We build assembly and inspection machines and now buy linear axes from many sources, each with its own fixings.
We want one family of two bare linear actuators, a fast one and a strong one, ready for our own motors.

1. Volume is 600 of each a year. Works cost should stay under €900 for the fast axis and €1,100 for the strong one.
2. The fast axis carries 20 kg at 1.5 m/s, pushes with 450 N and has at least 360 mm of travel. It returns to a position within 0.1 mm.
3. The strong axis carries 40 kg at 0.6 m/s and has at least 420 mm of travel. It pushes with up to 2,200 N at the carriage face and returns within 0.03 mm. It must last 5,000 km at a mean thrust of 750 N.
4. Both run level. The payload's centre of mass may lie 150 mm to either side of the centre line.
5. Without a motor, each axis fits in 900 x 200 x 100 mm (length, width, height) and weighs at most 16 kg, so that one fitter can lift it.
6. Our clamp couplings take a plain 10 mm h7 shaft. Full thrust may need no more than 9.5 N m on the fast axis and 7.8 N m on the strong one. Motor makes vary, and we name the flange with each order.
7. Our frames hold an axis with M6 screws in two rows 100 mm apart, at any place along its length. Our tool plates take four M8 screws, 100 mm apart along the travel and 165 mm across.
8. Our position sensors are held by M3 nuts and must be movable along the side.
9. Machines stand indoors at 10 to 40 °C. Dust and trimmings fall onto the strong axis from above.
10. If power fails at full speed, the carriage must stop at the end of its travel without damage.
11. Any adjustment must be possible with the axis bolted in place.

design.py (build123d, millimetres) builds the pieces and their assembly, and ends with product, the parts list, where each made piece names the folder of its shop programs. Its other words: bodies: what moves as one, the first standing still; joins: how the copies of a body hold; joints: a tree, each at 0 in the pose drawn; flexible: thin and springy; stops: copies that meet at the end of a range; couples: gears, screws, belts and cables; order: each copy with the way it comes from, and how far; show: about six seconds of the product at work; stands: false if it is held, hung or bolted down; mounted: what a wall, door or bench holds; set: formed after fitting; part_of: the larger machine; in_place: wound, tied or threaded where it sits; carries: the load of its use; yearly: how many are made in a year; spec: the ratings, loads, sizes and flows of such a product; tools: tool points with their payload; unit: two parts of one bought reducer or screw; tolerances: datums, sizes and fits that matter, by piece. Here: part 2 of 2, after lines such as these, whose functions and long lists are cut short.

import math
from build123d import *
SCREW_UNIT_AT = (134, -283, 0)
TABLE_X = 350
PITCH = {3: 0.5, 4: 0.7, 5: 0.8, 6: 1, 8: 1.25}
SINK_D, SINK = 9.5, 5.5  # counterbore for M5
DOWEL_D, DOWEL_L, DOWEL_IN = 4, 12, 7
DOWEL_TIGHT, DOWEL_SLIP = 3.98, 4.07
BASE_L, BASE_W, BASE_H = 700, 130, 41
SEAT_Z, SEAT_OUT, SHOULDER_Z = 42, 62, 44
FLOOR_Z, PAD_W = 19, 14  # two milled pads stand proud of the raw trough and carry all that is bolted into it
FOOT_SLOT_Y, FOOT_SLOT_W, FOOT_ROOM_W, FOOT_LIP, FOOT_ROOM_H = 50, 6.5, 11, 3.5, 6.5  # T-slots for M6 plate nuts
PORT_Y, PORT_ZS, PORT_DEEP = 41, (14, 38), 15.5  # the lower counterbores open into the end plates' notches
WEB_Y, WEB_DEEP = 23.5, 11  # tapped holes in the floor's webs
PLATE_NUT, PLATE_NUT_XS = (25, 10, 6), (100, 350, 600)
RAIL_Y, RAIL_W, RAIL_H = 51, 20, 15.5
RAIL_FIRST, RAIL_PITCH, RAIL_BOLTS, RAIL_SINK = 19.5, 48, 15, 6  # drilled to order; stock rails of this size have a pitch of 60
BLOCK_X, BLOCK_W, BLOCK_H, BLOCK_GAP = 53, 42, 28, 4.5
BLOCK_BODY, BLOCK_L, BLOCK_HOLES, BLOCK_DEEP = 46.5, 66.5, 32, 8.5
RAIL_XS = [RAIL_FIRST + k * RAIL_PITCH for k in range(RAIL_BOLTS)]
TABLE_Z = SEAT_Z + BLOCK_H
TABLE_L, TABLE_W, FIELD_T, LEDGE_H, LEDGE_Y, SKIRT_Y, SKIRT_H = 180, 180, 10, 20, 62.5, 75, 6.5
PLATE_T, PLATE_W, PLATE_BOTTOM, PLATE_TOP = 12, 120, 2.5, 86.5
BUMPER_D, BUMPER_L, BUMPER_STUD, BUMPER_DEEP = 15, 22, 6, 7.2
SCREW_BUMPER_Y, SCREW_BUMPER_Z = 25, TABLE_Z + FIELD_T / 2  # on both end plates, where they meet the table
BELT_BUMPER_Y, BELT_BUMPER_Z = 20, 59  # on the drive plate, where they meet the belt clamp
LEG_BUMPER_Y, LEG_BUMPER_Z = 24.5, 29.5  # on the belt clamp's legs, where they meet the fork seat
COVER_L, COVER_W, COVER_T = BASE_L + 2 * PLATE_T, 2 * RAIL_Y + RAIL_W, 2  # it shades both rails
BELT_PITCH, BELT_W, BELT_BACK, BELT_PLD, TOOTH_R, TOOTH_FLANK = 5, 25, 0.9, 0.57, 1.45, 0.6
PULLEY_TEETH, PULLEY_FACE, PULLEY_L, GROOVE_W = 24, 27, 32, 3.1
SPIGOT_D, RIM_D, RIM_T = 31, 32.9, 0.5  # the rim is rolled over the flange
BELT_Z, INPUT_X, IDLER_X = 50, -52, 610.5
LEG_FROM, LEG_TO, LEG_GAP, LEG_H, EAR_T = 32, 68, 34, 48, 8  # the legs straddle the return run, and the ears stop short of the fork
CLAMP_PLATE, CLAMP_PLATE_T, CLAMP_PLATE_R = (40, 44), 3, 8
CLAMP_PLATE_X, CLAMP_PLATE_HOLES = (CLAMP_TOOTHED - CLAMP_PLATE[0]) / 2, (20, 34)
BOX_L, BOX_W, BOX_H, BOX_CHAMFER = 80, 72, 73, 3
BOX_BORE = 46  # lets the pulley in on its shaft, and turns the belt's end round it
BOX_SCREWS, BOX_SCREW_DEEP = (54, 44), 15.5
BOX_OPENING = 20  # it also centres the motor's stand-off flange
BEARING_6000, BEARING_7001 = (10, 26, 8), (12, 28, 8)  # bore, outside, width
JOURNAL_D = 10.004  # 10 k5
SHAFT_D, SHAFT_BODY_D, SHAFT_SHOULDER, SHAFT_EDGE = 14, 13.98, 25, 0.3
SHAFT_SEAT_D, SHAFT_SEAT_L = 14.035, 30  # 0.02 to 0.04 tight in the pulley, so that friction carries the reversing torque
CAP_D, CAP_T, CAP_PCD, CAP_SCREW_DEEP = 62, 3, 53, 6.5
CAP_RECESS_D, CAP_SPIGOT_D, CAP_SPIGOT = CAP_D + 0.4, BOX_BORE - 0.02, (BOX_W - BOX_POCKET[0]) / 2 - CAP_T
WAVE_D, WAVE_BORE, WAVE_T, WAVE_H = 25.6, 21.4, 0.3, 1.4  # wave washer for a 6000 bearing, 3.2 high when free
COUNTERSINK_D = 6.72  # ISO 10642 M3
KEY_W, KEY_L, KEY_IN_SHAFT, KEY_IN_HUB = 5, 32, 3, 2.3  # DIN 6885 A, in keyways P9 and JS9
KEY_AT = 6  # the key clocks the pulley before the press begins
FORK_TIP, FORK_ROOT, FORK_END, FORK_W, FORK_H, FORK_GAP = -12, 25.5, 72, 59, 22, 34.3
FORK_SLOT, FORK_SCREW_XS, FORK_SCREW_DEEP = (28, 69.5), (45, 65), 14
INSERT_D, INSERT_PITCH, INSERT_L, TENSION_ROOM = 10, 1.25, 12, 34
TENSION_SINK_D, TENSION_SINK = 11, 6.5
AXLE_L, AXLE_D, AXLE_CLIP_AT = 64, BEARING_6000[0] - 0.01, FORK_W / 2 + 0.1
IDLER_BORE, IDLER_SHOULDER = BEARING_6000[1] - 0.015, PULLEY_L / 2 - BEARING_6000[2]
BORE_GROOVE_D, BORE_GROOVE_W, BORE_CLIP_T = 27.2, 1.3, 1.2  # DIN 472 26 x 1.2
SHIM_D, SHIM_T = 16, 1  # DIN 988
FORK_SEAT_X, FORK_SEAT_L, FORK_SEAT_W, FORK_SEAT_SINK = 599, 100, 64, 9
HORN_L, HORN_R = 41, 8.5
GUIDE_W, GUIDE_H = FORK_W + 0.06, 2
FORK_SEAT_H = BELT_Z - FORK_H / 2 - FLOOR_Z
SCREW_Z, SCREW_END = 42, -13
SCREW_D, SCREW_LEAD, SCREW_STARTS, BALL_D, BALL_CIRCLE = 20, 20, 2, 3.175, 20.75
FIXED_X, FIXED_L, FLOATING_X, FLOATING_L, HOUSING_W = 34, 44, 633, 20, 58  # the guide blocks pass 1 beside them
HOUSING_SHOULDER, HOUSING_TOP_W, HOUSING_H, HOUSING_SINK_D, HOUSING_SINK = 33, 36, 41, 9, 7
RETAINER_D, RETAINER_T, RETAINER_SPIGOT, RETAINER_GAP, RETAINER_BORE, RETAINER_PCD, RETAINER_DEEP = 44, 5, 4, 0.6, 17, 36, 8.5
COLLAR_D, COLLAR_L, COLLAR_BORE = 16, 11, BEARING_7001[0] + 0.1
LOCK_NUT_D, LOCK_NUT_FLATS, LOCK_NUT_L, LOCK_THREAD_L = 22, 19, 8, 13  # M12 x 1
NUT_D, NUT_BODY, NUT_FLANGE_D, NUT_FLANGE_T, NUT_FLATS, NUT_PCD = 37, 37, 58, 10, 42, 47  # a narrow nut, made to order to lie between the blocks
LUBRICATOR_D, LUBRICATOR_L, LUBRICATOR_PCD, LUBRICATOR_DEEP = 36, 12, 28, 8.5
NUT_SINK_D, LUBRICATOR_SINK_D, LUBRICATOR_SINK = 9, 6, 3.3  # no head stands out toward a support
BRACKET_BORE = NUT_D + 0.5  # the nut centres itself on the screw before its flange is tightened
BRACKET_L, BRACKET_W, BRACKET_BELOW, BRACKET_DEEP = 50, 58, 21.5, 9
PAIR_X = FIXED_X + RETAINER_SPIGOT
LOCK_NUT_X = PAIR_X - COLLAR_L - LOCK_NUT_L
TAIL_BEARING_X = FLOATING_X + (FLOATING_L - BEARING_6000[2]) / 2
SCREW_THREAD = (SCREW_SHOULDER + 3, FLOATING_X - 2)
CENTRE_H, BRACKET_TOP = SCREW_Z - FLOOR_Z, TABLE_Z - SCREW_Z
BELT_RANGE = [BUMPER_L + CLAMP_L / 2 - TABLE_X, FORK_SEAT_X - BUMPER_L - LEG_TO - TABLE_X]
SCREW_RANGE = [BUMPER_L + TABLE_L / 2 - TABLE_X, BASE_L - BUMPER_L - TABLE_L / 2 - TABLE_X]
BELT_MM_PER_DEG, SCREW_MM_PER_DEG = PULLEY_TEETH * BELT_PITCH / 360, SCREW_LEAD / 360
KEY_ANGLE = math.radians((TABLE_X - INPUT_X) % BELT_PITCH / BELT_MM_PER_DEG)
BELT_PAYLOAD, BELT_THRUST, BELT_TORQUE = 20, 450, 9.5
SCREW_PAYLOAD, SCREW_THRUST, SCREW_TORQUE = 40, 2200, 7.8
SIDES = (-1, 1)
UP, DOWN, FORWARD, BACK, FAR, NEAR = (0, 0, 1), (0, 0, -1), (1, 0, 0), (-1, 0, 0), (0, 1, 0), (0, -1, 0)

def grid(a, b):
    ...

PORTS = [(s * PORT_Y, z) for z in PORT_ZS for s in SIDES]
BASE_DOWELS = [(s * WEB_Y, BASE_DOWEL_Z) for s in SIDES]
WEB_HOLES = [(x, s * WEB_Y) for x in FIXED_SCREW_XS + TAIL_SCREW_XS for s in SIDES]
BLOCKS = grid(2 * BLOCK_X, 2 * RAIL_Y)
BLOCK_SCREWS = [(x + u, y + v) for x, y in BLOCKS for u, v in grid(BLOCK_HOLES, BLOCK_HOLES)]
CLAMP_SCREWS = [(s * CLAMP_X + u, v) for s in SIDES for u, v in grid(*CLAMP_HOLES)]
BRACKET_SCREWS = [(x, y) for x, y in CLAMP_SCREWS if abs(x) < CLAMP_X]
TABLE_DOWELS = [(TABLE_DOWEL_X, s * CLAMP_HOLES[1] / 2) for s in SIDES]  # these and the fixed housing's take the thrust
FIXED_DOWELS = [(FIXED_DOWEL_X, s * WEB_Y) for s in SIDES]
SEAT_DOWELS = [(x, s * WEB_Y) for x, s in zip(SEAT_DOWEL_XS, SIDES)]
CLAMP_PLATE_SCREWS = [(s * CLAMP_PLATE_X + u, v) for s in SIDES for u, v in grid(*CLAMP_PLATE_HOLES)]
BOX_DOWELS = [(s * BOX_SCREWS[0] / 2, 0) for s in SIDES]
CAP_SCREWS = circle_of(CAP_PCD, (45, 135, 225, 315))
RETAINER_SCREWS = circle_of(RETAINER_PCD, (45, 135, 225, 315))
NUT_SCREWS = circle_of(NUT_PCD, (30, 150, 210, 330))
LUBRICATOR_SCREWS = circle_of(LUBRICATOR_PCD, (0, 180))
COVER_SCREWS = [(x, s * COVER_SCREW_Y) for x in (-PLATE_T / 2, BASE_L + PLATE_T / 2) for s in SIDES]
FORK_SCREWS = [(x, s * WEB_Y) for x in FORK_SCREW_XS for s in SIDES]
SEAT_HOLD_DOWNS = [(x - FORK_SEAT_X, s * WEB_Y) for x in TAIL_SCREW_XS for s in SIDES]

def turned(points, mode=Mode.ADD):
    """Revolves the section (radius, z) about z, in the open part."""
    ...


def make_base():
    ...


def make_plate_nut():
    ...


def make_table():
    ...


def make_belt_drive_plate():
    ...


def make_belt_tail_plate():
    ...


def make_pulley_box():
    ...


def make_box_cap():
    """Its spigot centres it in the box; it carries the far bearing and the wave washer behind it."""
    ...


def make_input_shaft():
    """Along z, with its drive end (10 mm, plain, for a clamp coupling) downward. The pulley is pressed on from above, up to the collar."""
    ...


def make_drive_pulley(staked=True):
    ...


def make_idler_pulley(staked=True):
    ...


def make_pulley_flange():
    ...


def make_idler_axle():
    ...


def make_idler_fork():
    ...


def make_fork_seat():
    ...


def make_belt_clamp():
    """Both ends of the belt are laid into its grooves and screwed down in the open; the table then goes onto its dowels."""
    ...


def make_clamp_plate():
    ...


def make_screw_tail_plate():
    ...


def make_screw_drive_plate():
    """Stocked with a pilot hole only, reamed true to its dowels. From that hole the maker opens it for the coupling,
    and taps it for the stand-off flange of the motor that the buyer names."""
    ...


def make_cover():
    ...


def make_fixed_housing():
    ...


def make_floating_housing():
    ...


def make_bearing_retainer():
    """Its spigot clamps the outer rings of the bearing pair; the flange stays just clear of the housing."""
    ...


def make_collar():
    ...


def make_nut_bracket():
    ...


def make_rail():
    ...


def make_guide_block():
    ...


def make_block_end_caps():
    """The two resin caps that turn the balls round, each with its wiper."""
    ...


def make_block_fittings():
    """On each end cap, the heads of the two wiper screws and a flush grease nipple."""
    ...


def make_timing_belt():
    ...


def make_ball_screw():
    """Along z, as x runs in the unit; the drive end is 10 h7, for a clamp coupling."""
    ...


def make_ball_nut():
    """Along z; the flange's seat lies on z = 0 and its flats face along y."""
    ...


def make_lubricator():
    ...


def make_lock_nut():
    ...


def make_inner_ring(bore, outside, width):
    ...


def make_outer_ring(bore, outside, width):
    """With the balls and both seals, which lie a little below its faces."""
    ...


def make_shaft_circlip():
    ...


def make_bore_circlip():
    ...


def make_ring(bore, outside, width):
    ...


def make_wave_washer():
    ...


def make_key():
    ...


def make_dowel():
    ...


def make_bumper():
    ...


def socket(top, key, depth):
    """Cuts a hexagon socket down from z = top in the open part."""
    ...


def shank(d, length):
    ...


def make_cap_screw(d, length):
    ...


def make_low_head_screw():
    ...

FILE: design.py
def make_countersunk_screw():
    with BuildPart() as screw:
        turned([*shank(3, 8), (1.5, 1.5 - COUNTERSINK_D / 2), (COUNTERSINK_D / 2, 0), (0, 0)])
        socket(0, 2, 1.2)
    return screw.part


def make_set_screw():
    with BuildPart() as screw:
        turned([*shank(3, 4), (1.5, 0), (0, 0)])
        socket(0, 1.5, 1.5)
    return screw.part


def at(x, y, z, way=UP):
    """Places a piece with its z along way; its x stays level."""
    return Location(Plane((x, y, z), x_dir=FAR if way[0] else FORWARD, z_dir=way))


def toothed(x, s):
    """Places a pulley, s along the belt, so that its grooves meet the belt's teeth."""
    return Location((x, 0, BELT_Z)) * Rot(0, (TABLE_X - INPUT_X - s) % BELT_PITCH / BELT_MM_PER_DEG, 0) * at(0, 0, 0, FAR)


if __name__ == "__main__":
    belt_unit, screw_unit = Location(), Location(SCREW_UNIT_AT)
    units = (belt_unit, screw_unit)
    tail, on_table = Location((BASE_L, 0, 0), (0, 0, 180)), Location((TABLE_X, 0, TABLE_Z))
    blocks = [u * Pos(TABLE_X + x, y, SEAT_Z) for u in units for x, y in BLOCKS]
    drive, idler, axle = toothed(INPUT_X, 0), toothed(IDLER_X, IDLER_X - INPUT_X), at(IDLER_X, 0, BELT_Z, FAR)
    cap = at(INPUT_X, BOX_W / 2 - CAP_T, BELT_Z, FAR)
    spindle = screw_unit * at(0, 0, SCREW_Z, FORWARD)
    wide, flip, fork_top = BEARING_6000[2], Rot(180, 0, 0), BELT_Z + FORK_H / 2
    nut = spindle * Pos(0, 0, TABLE_X + BRACKET_L / 2) * flip
    drive_seats = (-SHAFT_SHOULDER - wide, SHAFT_SHOULDER)
    idler_seats = (-IDLER_SHOULDER - wide, IDLER_SHOULDER)
    pair_seats = (PAIR_X, PAIR_X + BEARING_7001[2])

    base, plate_nut, table, clamp_plate = make_base(), make_plate_nut(), make_table(), make_clamp_plate()
    rail, block, end_caps, fittings = make_rail(), make_guide_block(), make_block_end_caps(), make_block_fittings()
    flange, dowel, bumper = make_pulley_flange(), make_dowel(), make_bumper()
    inner, outer = make_inner_ring(*BEARING_6000), make_outer_ring(*BEARING_6000)
    pair_inner, pair_outer = make_inner_ring(*BEARING_7001), make_outer_ring(*BEARING_7001)
    shaft_clip, bore_clip = make_shaft_circlip(), make_bore_circlip()
    shim, washer = make_ring(BEARING_6000[0] + 0.06, SHIM_D, SHIM_T), make_ring(5.3, 10, 1)
    m3x16, m4x12, m5x12, m5x20, m5x35 = (make_cap_screw(*size) for size in ((3, 16), (4, 12), (5, 12), (5, 20), (5, 35)))
    low_head, countersunk = make_low_head_screw(), make_countersunk_screw()

    assembly = Compound(children=[
        *[u * base for u in units],  # Base
        *[u * Pos(x, s * FOOT_SLOT_Y, FOOT_LIP) * plate_nut for u in units for x in PLATE_NUT_XS for s in SIDES],  # Plate nut
        *[u * Pos(0, s * RAIL_Y, SEAT_Z) * rail for u in units for s in SIDES],  # Rail
        *[u * Pos(x, s * RAIL_Y, SEAT_Z + RAIL_H - RAIL_SINK) * m5x20 for u in units for s in SIDES for x in RAIL_XS],  # Rail screw
        *[place * block for place in blocks],  # Guide block
        *[place * end_caps for place in blocks],  # Block end caps
        *[place * fittings for place in blocks],  # Block fittings
        *[u * on_table * table for u in units],  # Table
        *[u * on_table * Pos(x, y, FIELD_T - SINK) * m5x12 for u in units for x, y in BLOCK_SCREWS],  # Table screw
        *[u * at(DOWEL_IN, y, z, BACK) * dowel for u in units for y, z in BASE_DOWELS],  # Plate dowel
        *[u * end * at(SINK - PLATE_T, y, z, BACK) * m5x20 for u in units for end in (Location(), tail) for y, z in PORTS],  # Plate screw

        belt_unit * make_belt_drive_plate(),  # Belt drive plate-1
        tail * make_belt_tail_plate(),  # Belt tail plate-1
        Pos(INPUT_X, 0, BELT_Z) * make_pulley_box(),  # Pulley box-1
        *[at(-PLATE_T - DOWEL_IN, y, BELT_Z + z, FORWARD) * dowel for y, z in BOX_DOWELS],  # Box dowel
        *[at(-SINK, y, BELT_Z + z, FORWARD) * m5x20 for y, z in grid(*BOX_SCREWS)],  # Box screw
        cap * make_box_cap(),  # Box cap-1
        cap * make_wave_washer(),  # Wave washer-1
        *[cap * Pos(x, y, CAP_T) * countersunk for x, y in CAP_SCREWS],  # Cap screw
        drive * make_input_shaft(),  # Input shaft-1
        drive * Pos(SHAFT_D / 2 - KEY_IN_SHAFT, 0, KEY_AT) * Rot(0, 90, 0) * make_key(),  # Key-1
        drive * make_drive_pulley(),  # Drive pulley-1
        *[drive * Pos(0, 0, z) * inner for z in drive_seats],  # Input bearing inner ring
        *[drive * Pos(0, 0, z) * outer for z in drive_seats],  # Input bearing outer ring
        *[wheel * turn * Pos(0, 0, PULLEY_FACE / 2) * flange for wheel in (drive, idler) for turn in (flip, Location())],  # Pulley flange
        idler * make_idler_pulley(),  # Idler pulley-1
        *[idler * turn * Pos(0, 0, IDLER_SHOULDER - BORE_CLIP_T) * bore_clip for turn in (flip, Location())],  # Idler circlip
        *[axle * Pos(0, 0, z) * inner for z in idler_seats],  # Idler bearing inner ring
        *[axle * Pos(0, 0, z) * outer for z in idler_seats],  # Idler bearing outer ring
        *[axle * turn * Pos(0, 0, PULLEY_L / 2) * shim for turn in (flip, Location())],  # Idler shim
        axle * make_idler_axle(),  # Idler axle-1
        *[axle * turn * Pos(0, 0, AXLE_CLIP_AT) * shaft_clip for turn in (flip, Rot(0, 0, 180))],  # Axle circlip
        Pos(IDLER_X, 0, BELT_Z) * make_idler_fork(),  # Idler fork-1
        at(IDLER_X + FORK_END, 0, BELT_Z, BACK) * make_ring(6, INSERT_D, INSERT_L),  # Thread insert-1
        at(BASE_L + PLATE_T - TENSION_SINK, 0, BELT_Z, FORWARD) * make_cap_screw(6, 40),  # Tension screw-1
        Pos(FORK_SEAT_X, 0, FLOOR_Z) * make_fork_seat(),  # Fork seat-1
        *[Pos(x, y, FLOOR_Z - DOWEL_IN) * dowel for x, y in SEAT_DOWELS],  # Seat dowel
        *[Pos(FORK_SEAT_X + x, y, FLOOR_Z + FORK_SEAT_H - FORK_SEAT_SINK) * m5x20 for x, y in SEAT_HOLD_DOWNS],  # Seat screw
        *[Pos(IDLER_X + x, y, fork_top) * washer for x, y in FORK_SCREWS],  # Fork washer
        *[Pos(IDLER_X + x, y, fork_top + 1) * m5x35 for x, y in FORK_SCREWS],  # Fork screw
        Pos(INPUT_X, 0, BELT_Z) * make_timing_belt(),  # Timing belt-1
        on_table * make_belt_clamp(),  # Belt clamp-1
        *[on_table * Pos(s * CLAMP_PLATE_X, 0, 0) * clamp_plate for s in SIDES],  # Clamp plate
        *[on_table * Pos(x, y, CLAMP_PLATE_T) * countersunk for x, y in CLAMP_PLATE_SCREWS],  # Clamp plate screw
        *[on_table * Pos(x, y, -DOWEL_IN) * dowel for x, y in TABLE_DOWELS],  # Clamp dowel
        *[on_table * Pos(x, y, FIELD_T - SINK) * m5x12 for x, y in CLAMP_SCREWS],  # Clamp screw
        *[at(0, s * BELT_BUMPER_Y, BELT_BUMPER_Z, FORWARD) * bumper for s in SIDES],  # Bumper
        *[at(TABLE_X + LEG_TO, s * LEG_BUMPER_Y, LEG_BUMPER_Z, FORWARD) * bumper for s in SIDES],  # Bumper

        screw_unit * make_screw_drive_plate(),  # Screw drive plate-1
        screw_unit * tail * make_screw_tail_plate(),  # Screw tail plate-1
        spindle * make_ball_screw(),  # Ball screw-1
        nut * make_ball_nut(),  # Ball nut-1
        nut * Pos(0, 0, NUT_BODY) * make_lubricator(),  # Lubricator-1
        *[nut * Pos(x, y, NUT_BODY + LUBRICATOR_L - LUBRICATOR_SINK) * m3x16 for x, y in LUBRICATOR_SCREWS],  # Lubricator screw
        screw_unit * Pos(TABLE_X, 0, SCREW_Z) * make_nut_bracket(),  # Nut bracket-1
        *[nut * Pos(x, y, SINK - NUT_FLANGE_T) * flip * m5x12 for x, y in NUT_SCREWS],  # Nut screw
        *[screw_unit * on_table * Pos(x, y, FIELD_T - SINK) * m5x12 for x, y in BRACKET_SCREWS],  # Bracket screw
        *[screw_unit * on_table * Pos(x, y, -DOWEL_IN) * dowel for x, y in TABLE_DOWELS],  # Bracket dowel
        *[screw_unit * Pos(x, y, FLOOR_Z - DOWEL_IN) * dowel for x, y in FIXED_DOWELS],  # Housing dowel
        screw_unit * Pos(FIXED_X, 0, SCREW_Z) * make_fixed_housing(),  # Fixed housing-1
        *[spindle * Pos(0, 0, z) * pair_inner for z in pair_seats],  # Fixed bearing inner ring
        *[spindle * Pos(0, 0, z) * pair_outer for z in pair_seats],  # Fixed bearing outer ring
        spindle * Pos(0, 0, FIXED_X - RETAINER_GAP) * make_bearing_retainer(),  # Bearing retainer-1
        *[spindle * Pos(x, y, FIXED_X - RETAINER_GAP - RETAINER_T) * flip * m4x12 for x, y in RETAINER_SCREWS],  # Retainer screw
        spindle * Pos(0, 0, PAIR_X - COLLAR_L) * make_collar(),  # Collar-1
        spindle * Pos(0, 0, LOCK_NUT_X) * make_lock_nut(),  # Lock nut-1
        screw_unit * Pos(LOCK_NUT_X + LOCK_NUT_L / 2, 0, SCREW_Z + BEARING_7001[0] / 2 + 4) * make_set_screw(),  # Lock nut set screw-1
        screw_unit * Pos(FLOATING_X, 0, SCREW_Z) * make_floating_housing(),  # Floating housing-1
        spindle * Pos(0, 0, TAIL_BEARING_X) * inner,  # Tail bearing inner ring-1
        spindle * Pos(0, 0, TAIL_BEARING_X) * outer,  # Tail bearing outer ring-1
        spindle * Pos(0, 0, TAIL_BEARING_X + wide) * shaft_clip,  # Tail circlip-1
        *[screw_unit * Pos(x, y, FLOOR_Z + HOUSING_SHOULDER - HOUSING_SINK) * m5x35 for x, y in WEB_HOLES[:6]],  # Housing screw
        *[screw_unit * end * at(0, s * SCREW_BUMPER_Y, SCREW_BUMPER_Z, FORWARD) * bumper for end in (Location(), tail) for s in SIDES],  # Bumper
        screw_unit * Pos(0, 0, PLATE_TOP) * make_cover(),  # Cover-1
        *[screw_unit * Pos(x, y, PLATE_TOP + COVER_T) * low_head for x, y in COVER_SCREWS],  # Cover screw
    ])


def copies(name, first, last=None):
    """The names of copies first to last, or 1 to first."""
    return [f"{name}-{k}" for k in (range(first, last + 1) if last else range(1, first + 1))]


def made(folder, material, finish):
    return {"folder": folder, "material": material, "finish": finish}


def thread(male, d, pitch, start, end):
    return {"male": male, "d": d, "pitch": pitch, "from": start, "to": end}


def held(datums, *features):
    """A drawing's tolerances: a point on each datum, the seat first, and the features that are held closer than the rest."""
    return {"general": "ISO 2768-mK", "datums": datums, "features": list(features)}


def fit(point, d, band, position=None):
    """A round feature, by a point on its axis; position is the zone's diameter."""
    return {"at": point, "d": d, "size": band, "ra": 0.8, **({"position": position} if position else {})}


def level(point, place):
    """A plane face, held to plus or minus place."""
    return {"at": point, "place": place}


def put(names, way, travel):
    return {"put": [names] if isinstance(names, str) else names, "from": way, "travel": travel}


def bearing(name, k):
    return [f"{name} bearing inner ring-{k}", f"{name} bearing outer ring-{k}"]


def guide_blocks(*numbers):
    return [f"{name}-{k}" for k in numbers for name in ("Guide block", "Block end caps", "Block fittings")]


def guides(unit):
    """The steps that fit one base with its nuts, dowels, rails and blocks."""
    n, b = unit - 1, 4 * (unit - 1)
    return [put(f"Base-{unit}", UP, 50),
            *[put(copies("Plate nut", 6 * n + k, 6 * n + k + 1), BACK, BASE_L) for k in (5, 3, 1)],
            put(copies("Plate dowel", 2 * n + 1, 2 * n + 2), BACK, 15),
            put(copies("Rail", 2 * n + 1, 2 * n + 2), UP, 30),
            put(copies("Rail screw", 2 * RAIL_BOLTS * n + 1, 2 * RAIL_BOLTS * unit), UP, 40),
            *[put(guide_blocks(b + k), BACK, BASE_L - 200) for k in (3, 4, 1, 2)]]


EXTRUDED, MACHINED, STEEL, FREE_CUTTING = "aluminium 6063-T6", "aluminium 6061-T6", "steel C45", "free-cutting steel 11SMnPb30"
SILVER, BLACK = "anodised aluminium", "black anodised"
GUIDE = "profile rail 20 with two caged-ball blocks, 698 long, 9.22 kN a block"
BALL_SCREW = "rolled ball screw and nut 20 x 20 with lubricator, 7.7 kN"
PAIR = "angular contact ball bearing 7001, 12 x 28 x 8, one of a preloaded pair, sealed"
SHAFT_CLIP = {"bought": "shaft circlip DIN 471 10 x 1, groove 9.6 x 1.1", "material": "spring steel", "finish": "blackened spring steel", "grams": 0.43, "flexible": True}
DOWEL = {"bought": "hardened dowel pin 4 m6 x 12, steel, ISO 8734", "material": "hardened steel, 60 HRC", "finish": "ground steel", "grams": 1.18}
SX, SY, _ = SCREW_UNIT_AT

product = {
    "name": "GL20N linear actuators, belt and ball screw, bare axes",
    "yearly": 600,
    "part_of": "automation machine",
    "stands": False,
    "mounted": copies("Base", 2),
    "pieces": {
        "Base": made("base", EXTRUDED, SILVER),
        "Plate nut": made("plate_nut", "mild steel S235", "zinc steel"),
        "Table": made("table", EXTRUDED, SILVER),
        "Cover": made("cover", EXTRUDED, SILVER),
        "Belt drive plate": made("belt_drive_plate", MACHINED, BLACK),
        "Belt tail plate": made("belt_tail_plate", MACHINED, BLACK),
        "Screw drive plate": made("screw_drive_plate", MACHINED, BLACK),
        "Screw tail plate": made("screw_tail_plate", MACHINED, BLACK),
        "Pulley box": made("pulley_box", MACHINED, BLACK),
        "Box cap": made("box_cap", MACHINED, BLACK),
        "Input shaft": made("input_shaft", STEEL, "ground steel"),
        "Drive pulley": {**made("drive_pulley", MACHINED, "aluminium"), "set": True},
        "Idler pulley": {**made("idler_pulley", MACHINED, "aluminium"), "set": True},
        "Pulley flange": made("pulley_flange", "aluminium 5052-H32", "aluminium"),
        "Idler axle": made("idler_axle", STEEL, "ground steel"),
        "Idler fork": made("idler_fork", MACHINED, SILVER),
        "Fork seat": made("fork_seat", MACHINED, SILVER),
        "Belt clamp": made("belt_clamp", MACHINED, SILVER),
        "Clamp plate": made("clamp_plate", "mild steel S235", "zinc steel"),
        "Nut bracket": made("nut_bracket", MACHINED, SILVER),
        "Fixed housing": made("fixed_housing", STEEL, "blackened steel"),
        "Floating housing": made("floating_housing", STEEL, "blackened steel"),
        "Bearing retainer": made("bearing_retainer", FREE_CUTTING, "blackened steel"),
        "Collar": made("collar", FREE_CUTTING, "blackened steel"),
        "Rail": {"bought": GUIDE, "material": "bearing steel", "finish": "bright steel", "grams": 1440},
        "Guide block": {"bought": GUIDE, "material": "bearing steel", "finish": "ground steel", "grams": 235,
                        "threads": [thread(False, 5, PITCH[5], [x, y, BLOCK_H], [x, y, BLOCK_H - BLOCK_DEEP]) for x, y in grid(BLOCK_HOLES, BLOCK_HOLES)]},
        "Block end caps": {"bought": GUIDE, "material": "acetal (POM)", "finish": "black plastic", "grams": 16},
        "Block fittings": {"bought": GUIDE, "material": "steel", "finish": "zinc steel", "grams": 1},
        "Timing belt": {"bought": "timing belt round-tooth 5M, 5 mm pitch, 25 wide, polyurethane with steel cords, open, 1445 long",
                        "material": "TPU", "finish": "#f6f4e6 plastic", "grams": 150, "flexible": True},
        "Ball screw": {"bought": BALL_SCREW, "material": "bearing steel", "finish": "bright steel", "grams": 1350,
                       "threads": [thread(True, SCREW_D, SCREW_LEAD, [0, 0, SCREW_THREAD[0]], [0, 0, SCREW_THREAD[1]]),
                                   thread(True, BEARING_7001[0], 1, [0, 0, LOCK_NUT_X - 3], [0, 0, LOCK_NUT_X - 3 + LOCK_THREAD_L])]},
        "Ball nut": {"bought": BALL_SCREW, "material": "bearing steel", "finish": "grey steel", "grams": 340,
                     "threads": [thread(False, SCREW_D, SCREW_LEAD, [0, 0, -NUT_FLANGE_T], [0, 0, NUT_BODY]),
                                 *[thread(False, 3, PITCH[3], [x, y, NUT_BODY], [x, y, NUT_BODY - LUBRICATOR_DEEP]) for x, y in LUBRICATOR_SCREWS]]},
        "Lubricator": {"bought": BALL_SCREW, "material": "acetal (POM)", "finish": "black plastic", "grams": 10},
        "Lock nut": {"bought": "bearing lock nut M12 x 1, 19 across flats", "material": "steel C45", "finish": "blackened steel", "grams": 15,
                     "threads": [thread(False, BEARING_7001[0], 1, [0, 0, 0], [0, 0, LOCK_NUT_L]),
                                 thread(False, 3, PITCH[3], [0, LOCK_NUT_D / 2, LOCK_NUT_L / 2], [0, BEARING_7001[0] / 2, LOCK_NUT_L / 2])]},
        "Lock nut set screw": {"bought": "ISO4026 M3x4", "finish": "blackened steel"},
        **{f"{name} bearing {ring} ring": {"bought": "BEARING 6000"} for name in ("Input", "Idler", "Tail") for ring in ("inner", "outer")},
        "Fixed bearing inner ring": {"bought": PAIR, "material": "bearing steel", "finish": "ground steel", "grams": 7},
        "Fixed bearing outer ring": {"bought": PAIR, "material": "bearing steel", "finish": "ground steel", "grams": 16},
        "Key": {"bought": "parallel key DIN6885 A 5 x 5 x 32, steel C45", "material": "steel C45", "finish": "bright steel", "grams": 6.1},
        "Wave washer": {"bought": "wave spring washer for bearing 6000, 25.6 x 21.4 x 0.3, free height 3.2, 40 N as fitted", "material": "spring steel", "finish": "bright steel", "grams": 0.365, "flexible": True},
        "Idler circlip": {"bought": "bore circlip DIN 472 26 x 1.2, groove 27.2 x 1.3", "material": "spring steel", "finish": "blackened spring steel", "grams": 1.6, "flexible": True},
        "Axle circlip": SHAFT_CLIP,
        "Tail circlip": SHAFT_CLIP,
        "Idler shim": {"bought": "shim ring 10 x 16 x 1, steel, DIN 988", "material": "steel strip, cold rolled", "finish": "steel", "grams": 0.96},
        "Thread insert": {"bought": "threaded insert M6 in M10 x 1.25, 12 long, steel", "material": "steel", "finish": "zinc steel", "grams": 4,
                          "threads": [thread(True, INSERT_D, INSERT_PITCH, [0, 0, 0], [0, 0, INSERT_L]), thread(False, 6, PITCH[6], [0, 0, 0], [0, 0, INSERT_L])]},
        "Bumper": {"bought": "urethane stop bumper 15 x 22, 95 Shore A, with steel stud M4 x 6", "material": "TPU", "finish": "black rubber", "grams": 5.3,
                   "threads": [thread(True, 4, PITCH[4], [0, 0, 0], [0, 0, -BUMPER_STUD])]},
        **{f"{name} dowel": DOWEL for name in ("Plate", "Box", "Seat", "Clamp", "Bracket", "Housing")},
        # Every screw that rides on a table, the set screw and the bumpers' studs go in with medium thread lock.
        **{f"{name} screw": {"bought": "ISO4762 M5x12", "finish": "zinc steel"} for name in ("Table", "Clamp", "Bracket", "Nut")},
        **{f"{name} screw": {"bought": "ISO4762 M5x20", "finish": "zinc steel"} for name in ("Rail", "Plate", "Box", "Seat")},
        **{f"{name} screw": {"bought": "ISO4762 M5x35", "finish": "blackened steel"} for name in ("Fork", "Housing")},
        "Fork washer": {"bought": "ISO7089 M5", "finish": "blackened steel"},
        "Tension screw": {"bought": "ISO4762 M6x40", "finish": "zinc steel"},
        "Lubricator screw": {"bought": "ISO4762 M3x16", "finish": "blackened steel"},
        "Retainer screw": {"bought": "ISO4762 M4x12", "finish": "blackened steel"},
        **{f"{name} screw": {"bought": "ISO10642 M3x8", "finish": "blackened steel"} for name in ("Cap", "Clamp plate")},
        "Cover screw": {"bought": "extra-low head screw M3 x 8, head 6 x 0.8, hexalobular T6", "material": "steel", "finish": "zinc steel", "grams": 0.55,
                        "threads": [thread(True, 3, PITCH[3], [0, 0, 0], [0, 0, -8])]},
    },
    "bodies": {
        "frame": copies("Base", 2),
        "belt table": ["Table-1", *guide_blocks(1, 2, 3, 4), *copies("Table screw", 16), "Belt clamp-1", *copies("Clamp plate", 2), *copies("Clamp plate screw", 8),
                       *copies("Clamp dowel", 2), *copies("Clamp screw", 8), *copies("Bumper", 3, 4)],
        "input shaft": ["Input shaft-1", "Key-1", "Drive pulley-1", *copies("Pulley flange", 2), *copies("Input bearing inner ring", 2)],
        "idler": ["Idler pulley-1", *copies("Pulley flange", 3, 4), *copies("Idler circlip", 2), *copies("Idler bearing outer ring", 2)],
        "screw table": ["Table-2", *guide_blocks(5, 6, 7, 8), *copies("Table screw", 17, 32), "Nut bracket-1", "Ball nut-1", "Lubricator-1",
                        *copies("Lubricator screw", 2), *copies("Nut screw", 4), *copies("Bracket screw", 4), *copies("Bracket dowel", 2)],
        "screw": ["Ball screw-1", *copies("Fixed bearing inner ring", 2), "Collar-1", "Lock nut-1", "Lock nut set screw-1", "Tail bearing inner ring-1", "Tail circlip-1"],
    },
    "joins": [
        *[[f"Plate dowel-{k}", f"Base-{(k + 1) // 2}", "press"] for k in range(1, 5)],
        *[[f"Plate nut-{k}", f"Base-{(k + 5) // 6}", "rests"] for k in range(1, 13)],  # free in their slots until the machine's bolts draw them down
        *[[f"Box dowel-{k}", "Pulley box-1", "press"] for k in (1, 2)],
        *[[f"Seat dowel-{k}", "Base-1", "press"] for k in (1, 2)],
        *[[f"Clamp dowel-{k}", "Belt clamp-1", "press"] for k in (1, 2)],
        *[[f"Bracket dowel-{k}", "Nut bracket-1", "press"] for k in (1, 2)],
        *[[f"Housing dowel-{k}", "Base-2", "press"] for k in (1, 2)],
        ["Drive pulley-1", "Input shaft-1", "press"],
        *[[f"Input bearing inner ring-{k}", "Input shaft-1", "press"] for k in (1, 2)],
        *[[f"Idler bearing outer ring-{k}", "Idler pulley-1", "press"] for k in (1, 2)],
        *[["Drive pulley-1", f"Pulley flange-{k}", "stake"] for k in (1, 2)],
        *[["Idler pulley-1", f"Pulley flange-{k}", "stake"] for k in (3, 4)],
    ],
    "joints": [
        {"name": "belt input", "type": "hinge", "on": "frame", "moves": "input shaft", "at": [INPUT_X, 0, BELT_Z], "axis": FAR,
         "range": [mm / BELT_MM_PER_DEG for mm in BELT_RANGE]},
        {"name": "idler", "type": "hinge", "on": "frame", "moves": "idler", "at": [IDLER_X, 0, BELT_Z], "axis": FAR},
        {"name": "belt travel", "type": "slide", "on": "frame", "moves": "belt table", "at": [TABLE_X, 0, TABLE_Z], "axis": FORWARD, "range": BELT_RANGE},
        {"name": "screw input", "type": "hinge", "on": "frame", "moves": "screw", "at": [SX + PAIR_X, SY, SCREW_Z], "axis": BACK,
         "range": [mm / SCREW_MM_PER_DEG for mm in SCREW_RANGE]},
        {"name": "screw travel", "type": "slide", "on": "frame", "moves": "screw table", "at": [SX + TABLE_X, SY, TABLE_Z], "axis": FORWARD, "range": SCREW_RANGE},
    ],
    "couples": [
        {"follows": "idler", "drive": "belt input", "between": ["Idler pulley-1", "Drive pulley-1"], "belt": "Timing belt-1"},
        {"follows": "belt travel", "drive": "belt input", "ratio": BELT_MM_PER_DEG, "between": ["Belt clamp-1", "Drive pulley-1"], "belt": "Timing belt-1"},
        {"follows": "screw travel", "drive": "screw input", "ratio": SCREW_MM_PER_DEG, "between": ["Ball nut-1", "Ball screw-1"], "unit": True},
    ],
    "stops": [
        {"joint": "belt travel", "at": BELT_RANGE[0], "between": ["Belt clamp-1", "Bumper-1"]},
        {"joint": "belt travel", "at": BELT_RANGE[1], "between": ["Bumper-3", "Fork seat-1"]},
        {"joint": "screw travel", "at": SCREW_RANGE[0], "between": ["Table-2", "Bumper-5"]},
        {"joint": "screw travel", "at": SCREW_RANGE[1], "between": ["Table-2", "Bumper-7"]},
    ],
    "tools": [
        {"on": "Table-1", "at": [TABLE_X, 0, TABLE_Z + FIELD_T], "payload_kg": BELT_PAYLOAD},
        {"on": "Table-2", "at": [SX + TABLE_X, SY, TABLE_Z + FIELD_T], "payload_kg": SCREW_PAYLOAD},
    ],
    "carries": [{"on": ["Table-1"], "newtons": 10 * BELT_PAYLOAD}, {"on": ["Table-2"], "newtons": 10 * SCREW_PAYLOAD}],

    "tolerances": {
        # The base is gauged bolted flat, as it is used. Its pads and the supports' centre heights keep the screw parallel to the rails.
        "Base": held([[TABLE_X, -RAIL_Y, SEAT_Z], [TABLE_X, RAIL_W / 2 - RAIL_Y, SEAT_Z + 1], [0, WEB_Y, PORT_ZS[0]]],
                     level([TABLE_X, RAIL_Y, SEAT_Z], 0.03), *[level([TABLE_X, s * WEB_Y, FLOOR_Z], 0.03) for s in SIDES], level([TABLE_X, 0, 0], 0.05),
                     *[fit([x, y, FLOOR_Z - 4], DOWEL_TIGHT, "JS7", 0.07) for x, y in FIXED_DOWELS + SEAT_DOWELS]),
        "Table": held([[BLOCK_X, RAIL_Y, 0]], *[level([0, s * SKIRT_Y, LEDGE_H], 0.04) for s in SIDES], *[fit([x, y, 3], DOWEL_SLIP, "H7", 0.03) for x, y in TABLE_DOWELS]),
        "Nut bracket": held([[0, 0, BRACKET_TOP], [BRACKET_L / 2, WEB_Y, 0]], fit([0, 0, 0], BRACKET_BORE, "H11", 0.1),
                            *[fit([x, y, BRACKET_TOP - 4], DOWEL_TIGHT, "JS7", 0.03) for x, y in TABLE_DOWELS]),
        "Fixed housing": held([[FIXED_L / 2, 0, -CENTRE_H]], fit([BEARING_7001[2], 0, 0], BEARING_7001[1], "H7", 0.03),
                              *[fit([x - FIXED_X, y, 3 - CENTRE_H], DOWEL_SLIP, "H7", 0.03) for x, y in FIXED_DOWELS]),
        "Floating housing": held([[FLOATING_L / 2, 0, -CENTRE_H]], fit([FLOATING_L / 2, 0, 0], BEARING_6000[1], "H7", 0.03)),
        "Pulley box": held([[BOX_L / 2, 0, BOX_H / 2 - 2], [0, BOX_W / 2 - CAP_T, CAP_PCD / 2]], fit([0, -SHAFT_SHOULDER - 4, 0], BEARING_6000[1], "H7", 0.03),
                           fit([0, SHAFT_SHOULDER, 0], BOX_BORE, "H7", 0.03), fit([0, 1 - BOX_W / 2, 0], BOX_OPENING, "H7", 0.03), level([BOX_OPENING / 2 + 1, -SHAFT_SHOULDER - BEARING_6000[2], 0], 0.1)),
        "Box cap": held([[CAP_PCD / 2, 0, 0], [CAP_SPIGOT_D / 2, 0, -4]], fit([0, 0, -4], BEARING_6000[1], "H7", 0.03), fit([0, 0, -4], CAP_SPIGOT_D, "js7"), level([0, 0, WAVE_H], 0.1)),
        "Input shaft": held([[BEARING_6000[0] / 2 + 1, 0, -SHAFT_SHOULDER]], *[fit([0, 0, s * (SHAFT_SHOULDER + 4)], JOURNAL_D, "js5") for s in SIDES],
                            fit([0, 0, 3 - PULLEY_L / 2], SHAFT_SEAT_D, "js5"), level([BEARING_6000[0] / 2 + 1, 0, SHAFT_SHOULDER], 0.1)),
        "Drive pulley": held([[0, SPIGOT_D / 2 - 3, -PULLEY_L / 2]], fit([0, 0, 0], SHAFT_D, "H6")),
        "Idler pulley": held([[SPIGOT_D / 2 - 1.5, 0, PULLEY_L / 2]], *[fit([0, 0, s * (IDLER_SHOULDER + 4)], IDLER_BORE, "JS6") for s in SIDES]),
        "Idler fork": held([[FORK_SCREW_XS[0], 0, -FORK_H / 2], [FORK_ROOT, -FORK_W / 2, 0]], level([FORK_ROOT, FORK_W / 2, 0], 0.02)),
        "Fork seat": held([[FORK_SEAT_L - 5, 0, 0], [HORN_L, -GUIDE_W / 2, FORK_SEAT_H + 1]], level([HORN_L, GUIDE_W / 2, FORK_SEAT_H + 1], 0.02),
                          *[fit([x - FORK_SEAT_X, y, 3], DOWEL_SLIP, "H7", 0.03) for x, y in SEAT_DOWELS]),
    },
    "order": [
        {"group": "drive pulley", "steps": [{"put": ["Drive pulley-1"]}, put("Pulley flange-1", NEAR, 10), put("Pulley flange-2", FAR, 10)]},
        {"group": "input shaft", "steps": [{"put": ["Input shaft-1"]}, put("Key-1", [math.cos(KEY_ANGLE), 0, -math.sin(KEY_ANGLE)], 10),
                                           put("@drive pulley", FAR, 60), put(bearing("Input", 1), NEAR, 30), put(bearing("Input", 2), FAR, 20)]},
        {"group": "pulley box", "steps": [
            {"put": ["Pulley box-1"]}, put("@input shaft", FAR, 90), put("Wave washer-1", FAR, 10), put("Box cap-1", FAR, 25),
            put(copies("Cap screw", 4), FAR, 15), put(copies("Box dowel", 2), FORWARD, 15),
            put("Belt drive plate-1", FORWARD, 20), put(copies("Box screw", 4), FORWARD, 30), put(copies("Bumper", 2), FORWARD, 15)]},
        {"group": "idler", "steps": [
            {"put": ["Idler pulley-1"]}, put("Pulley flange-3", NEAR, 10), put("Pulley flange-4", FAR, 10), put("Idler circlip-1", NEAR, 15), put("Idler circlip-2", FAR, 15),
            put(bearing("Idler", 1), NEAR, 15), put(bearing("Idler", 2), FAR, 15), put("Idler shim-1", NEAR, 5), put("Idler shim-2", FAR, 5)]},
        {"group": "tensioner", "steps": [
            {"put": ["Idler fork-1"]}, put("Thread insert-1", FORWARD, 20), put("@idler", BACK, 45), put("Idler axle-1", FAR, 70),
            put("Axle circlip-1", NEAR, 10), put("Axle circlip-2", FAR, 10)]},
        {"group": "belt clamp", "steps": [{"put": ["Belt clamp-1"]}, put(copies("Clamp dowel", 2), UP, 15), put(copies("Bumper", 3, 4), FORWARD, 15)]},
        *guides(1),
        put("@pulley box", BACK, 40), put(copies("Plate screw", 4), BACK, 110),
        put(copies("Seat dowel", 2), UP, 40), put("Fork seat-1", UP, 50), put(copies("Seat screw", 4), UP, 60),
        put("@tensioner", UP, 50),
        put("Belt tail plate-1", FORWARD, 20), put(copies("Plate screw", 5, 8), FORWARD, 30),
        # The clamp stands on its legs in the trough until the table's screws draw it up
        {"put": ["@belt clamp"], "path": [[-TABLE_L, 0, 0], [0, 0, 60]]},
        # The belt goes in at the foot of the window, and the box's bore turns it back; the fork, still free, is pushed in for slack
        {"put": ["Timing belt-1"], "in_place": "threaded"},
        put(copies("Clamp plate", 2), UP, 15), put(copies("Clamp plate screw", 8), UP, 15),
        put("Table-1", UP, 30), put(copies("Table screw", 16), UP, 35), put(copies("Clamp screw", 8), UP, 30),
        put("Tension screw-1", FORWARD, 50), put(copies("Fork washer", 4), UP, 15), put(copies("Fork screw", 4), UP, 50),

        {"group": "fixed support", "steps": [
            {"put": ["Fixed housing-1"]}, put(bearing("Fixed", 2), BACK, 25), put(bearing("Fixed", 1), BACK, 20), put("Bearing retainer-1", BACK, 10),
            put(copies("Retainer screw", 4), BACK, 20)]},
        {"group": "screw set", "steps": [
            {"put": ["Ball screw-1", "Ball nut-1", "Lubricator-1"]}, put(copies("Lubricator screw", 2), BACK, 30),
            put("Nut bracket-1", BACK, 400), put(copies("Nut screw", 4), FORWARD, 30),
            put(copies("Bracket dowel", 2), UP, 15), put("@fixed support", BACK, 110), put("Collar-1", BACK, 60), put("Lock nut-1", BACK, 50),
            put("Lock nut set screw-1", UP, 10), put(bearing("Tail", 1), FORWARD, 20), put("Tail circlip-1", FORWARD, 10), put("Floating housing-1", FORWARD, 30)]},
        *guides(2),
        put(copies("Housing dowel", 2), UP, 40), put("@screw set", UP, 70), put(copies("Housing screw", 6), UP, 60),
        # Table, floating housing and last the nut's flange are tightened only once the table has been run to both ends
        put("Table-2", UP, 30), put(copies("Table screw", 17, 32), UP, 35), put(copies("Bracket screw", 4), UP, 30),
        put("Screw drive plate-1", BACK, 20), put(copies("Plate screw", 9, 12), BACK, 30), put(copies("Bumper", 5, 6), FORWARD, 15),
        put("Screw tail plate-1", FORWARD, 20), put(copies("Plate screw", 13, 16), FORWARD, 30), put(copies("Bumper", 7, 8), BACK, 15),
        put("Cover-1", UP, 20), put(copies("Cover screw", 4), UP, 15),
    ],
    "show": [
        {"move": {"belt input": 450, "screw input": -3960}, "seconds": 1.5},
        {"move": {"belt input": -735, "screw input": 4140}, "seconds": 2.5},
        {"move": {"belt input": 0, "screw input": 0}, "seconds": 2},
    ],
    "spec": {
        "size": [938, 463, 90],
        "grams": 26800,
        "work": [  # the motors are the buyer's; rated is the torque that each input may be given
            {"drive": "belt input", "by": "motor", "out": "belt travel", "travel": 409, "newtons": BELT_THRUST, "rated": 1000 * BELT_TORQUE},
            {"drive": "screw input", "by": "motor", "out": "screw travel", "travel": 476, "newtons": SCREW_THRUST, "rated": 1000 * SCREW_TORQUE},
        ],
        "loads": [{"joint": "belt input", "newton_metres": BELT_TORQUE}, {"joint": "screw input", "newton_metres": SCREW_TORQUE}],
        "mates": [["Table-1", "M8"], ["Table-2", "M8"], ["Plate nut-1", "M6"], ["Pulley box-1", "M6"]],
    },
}
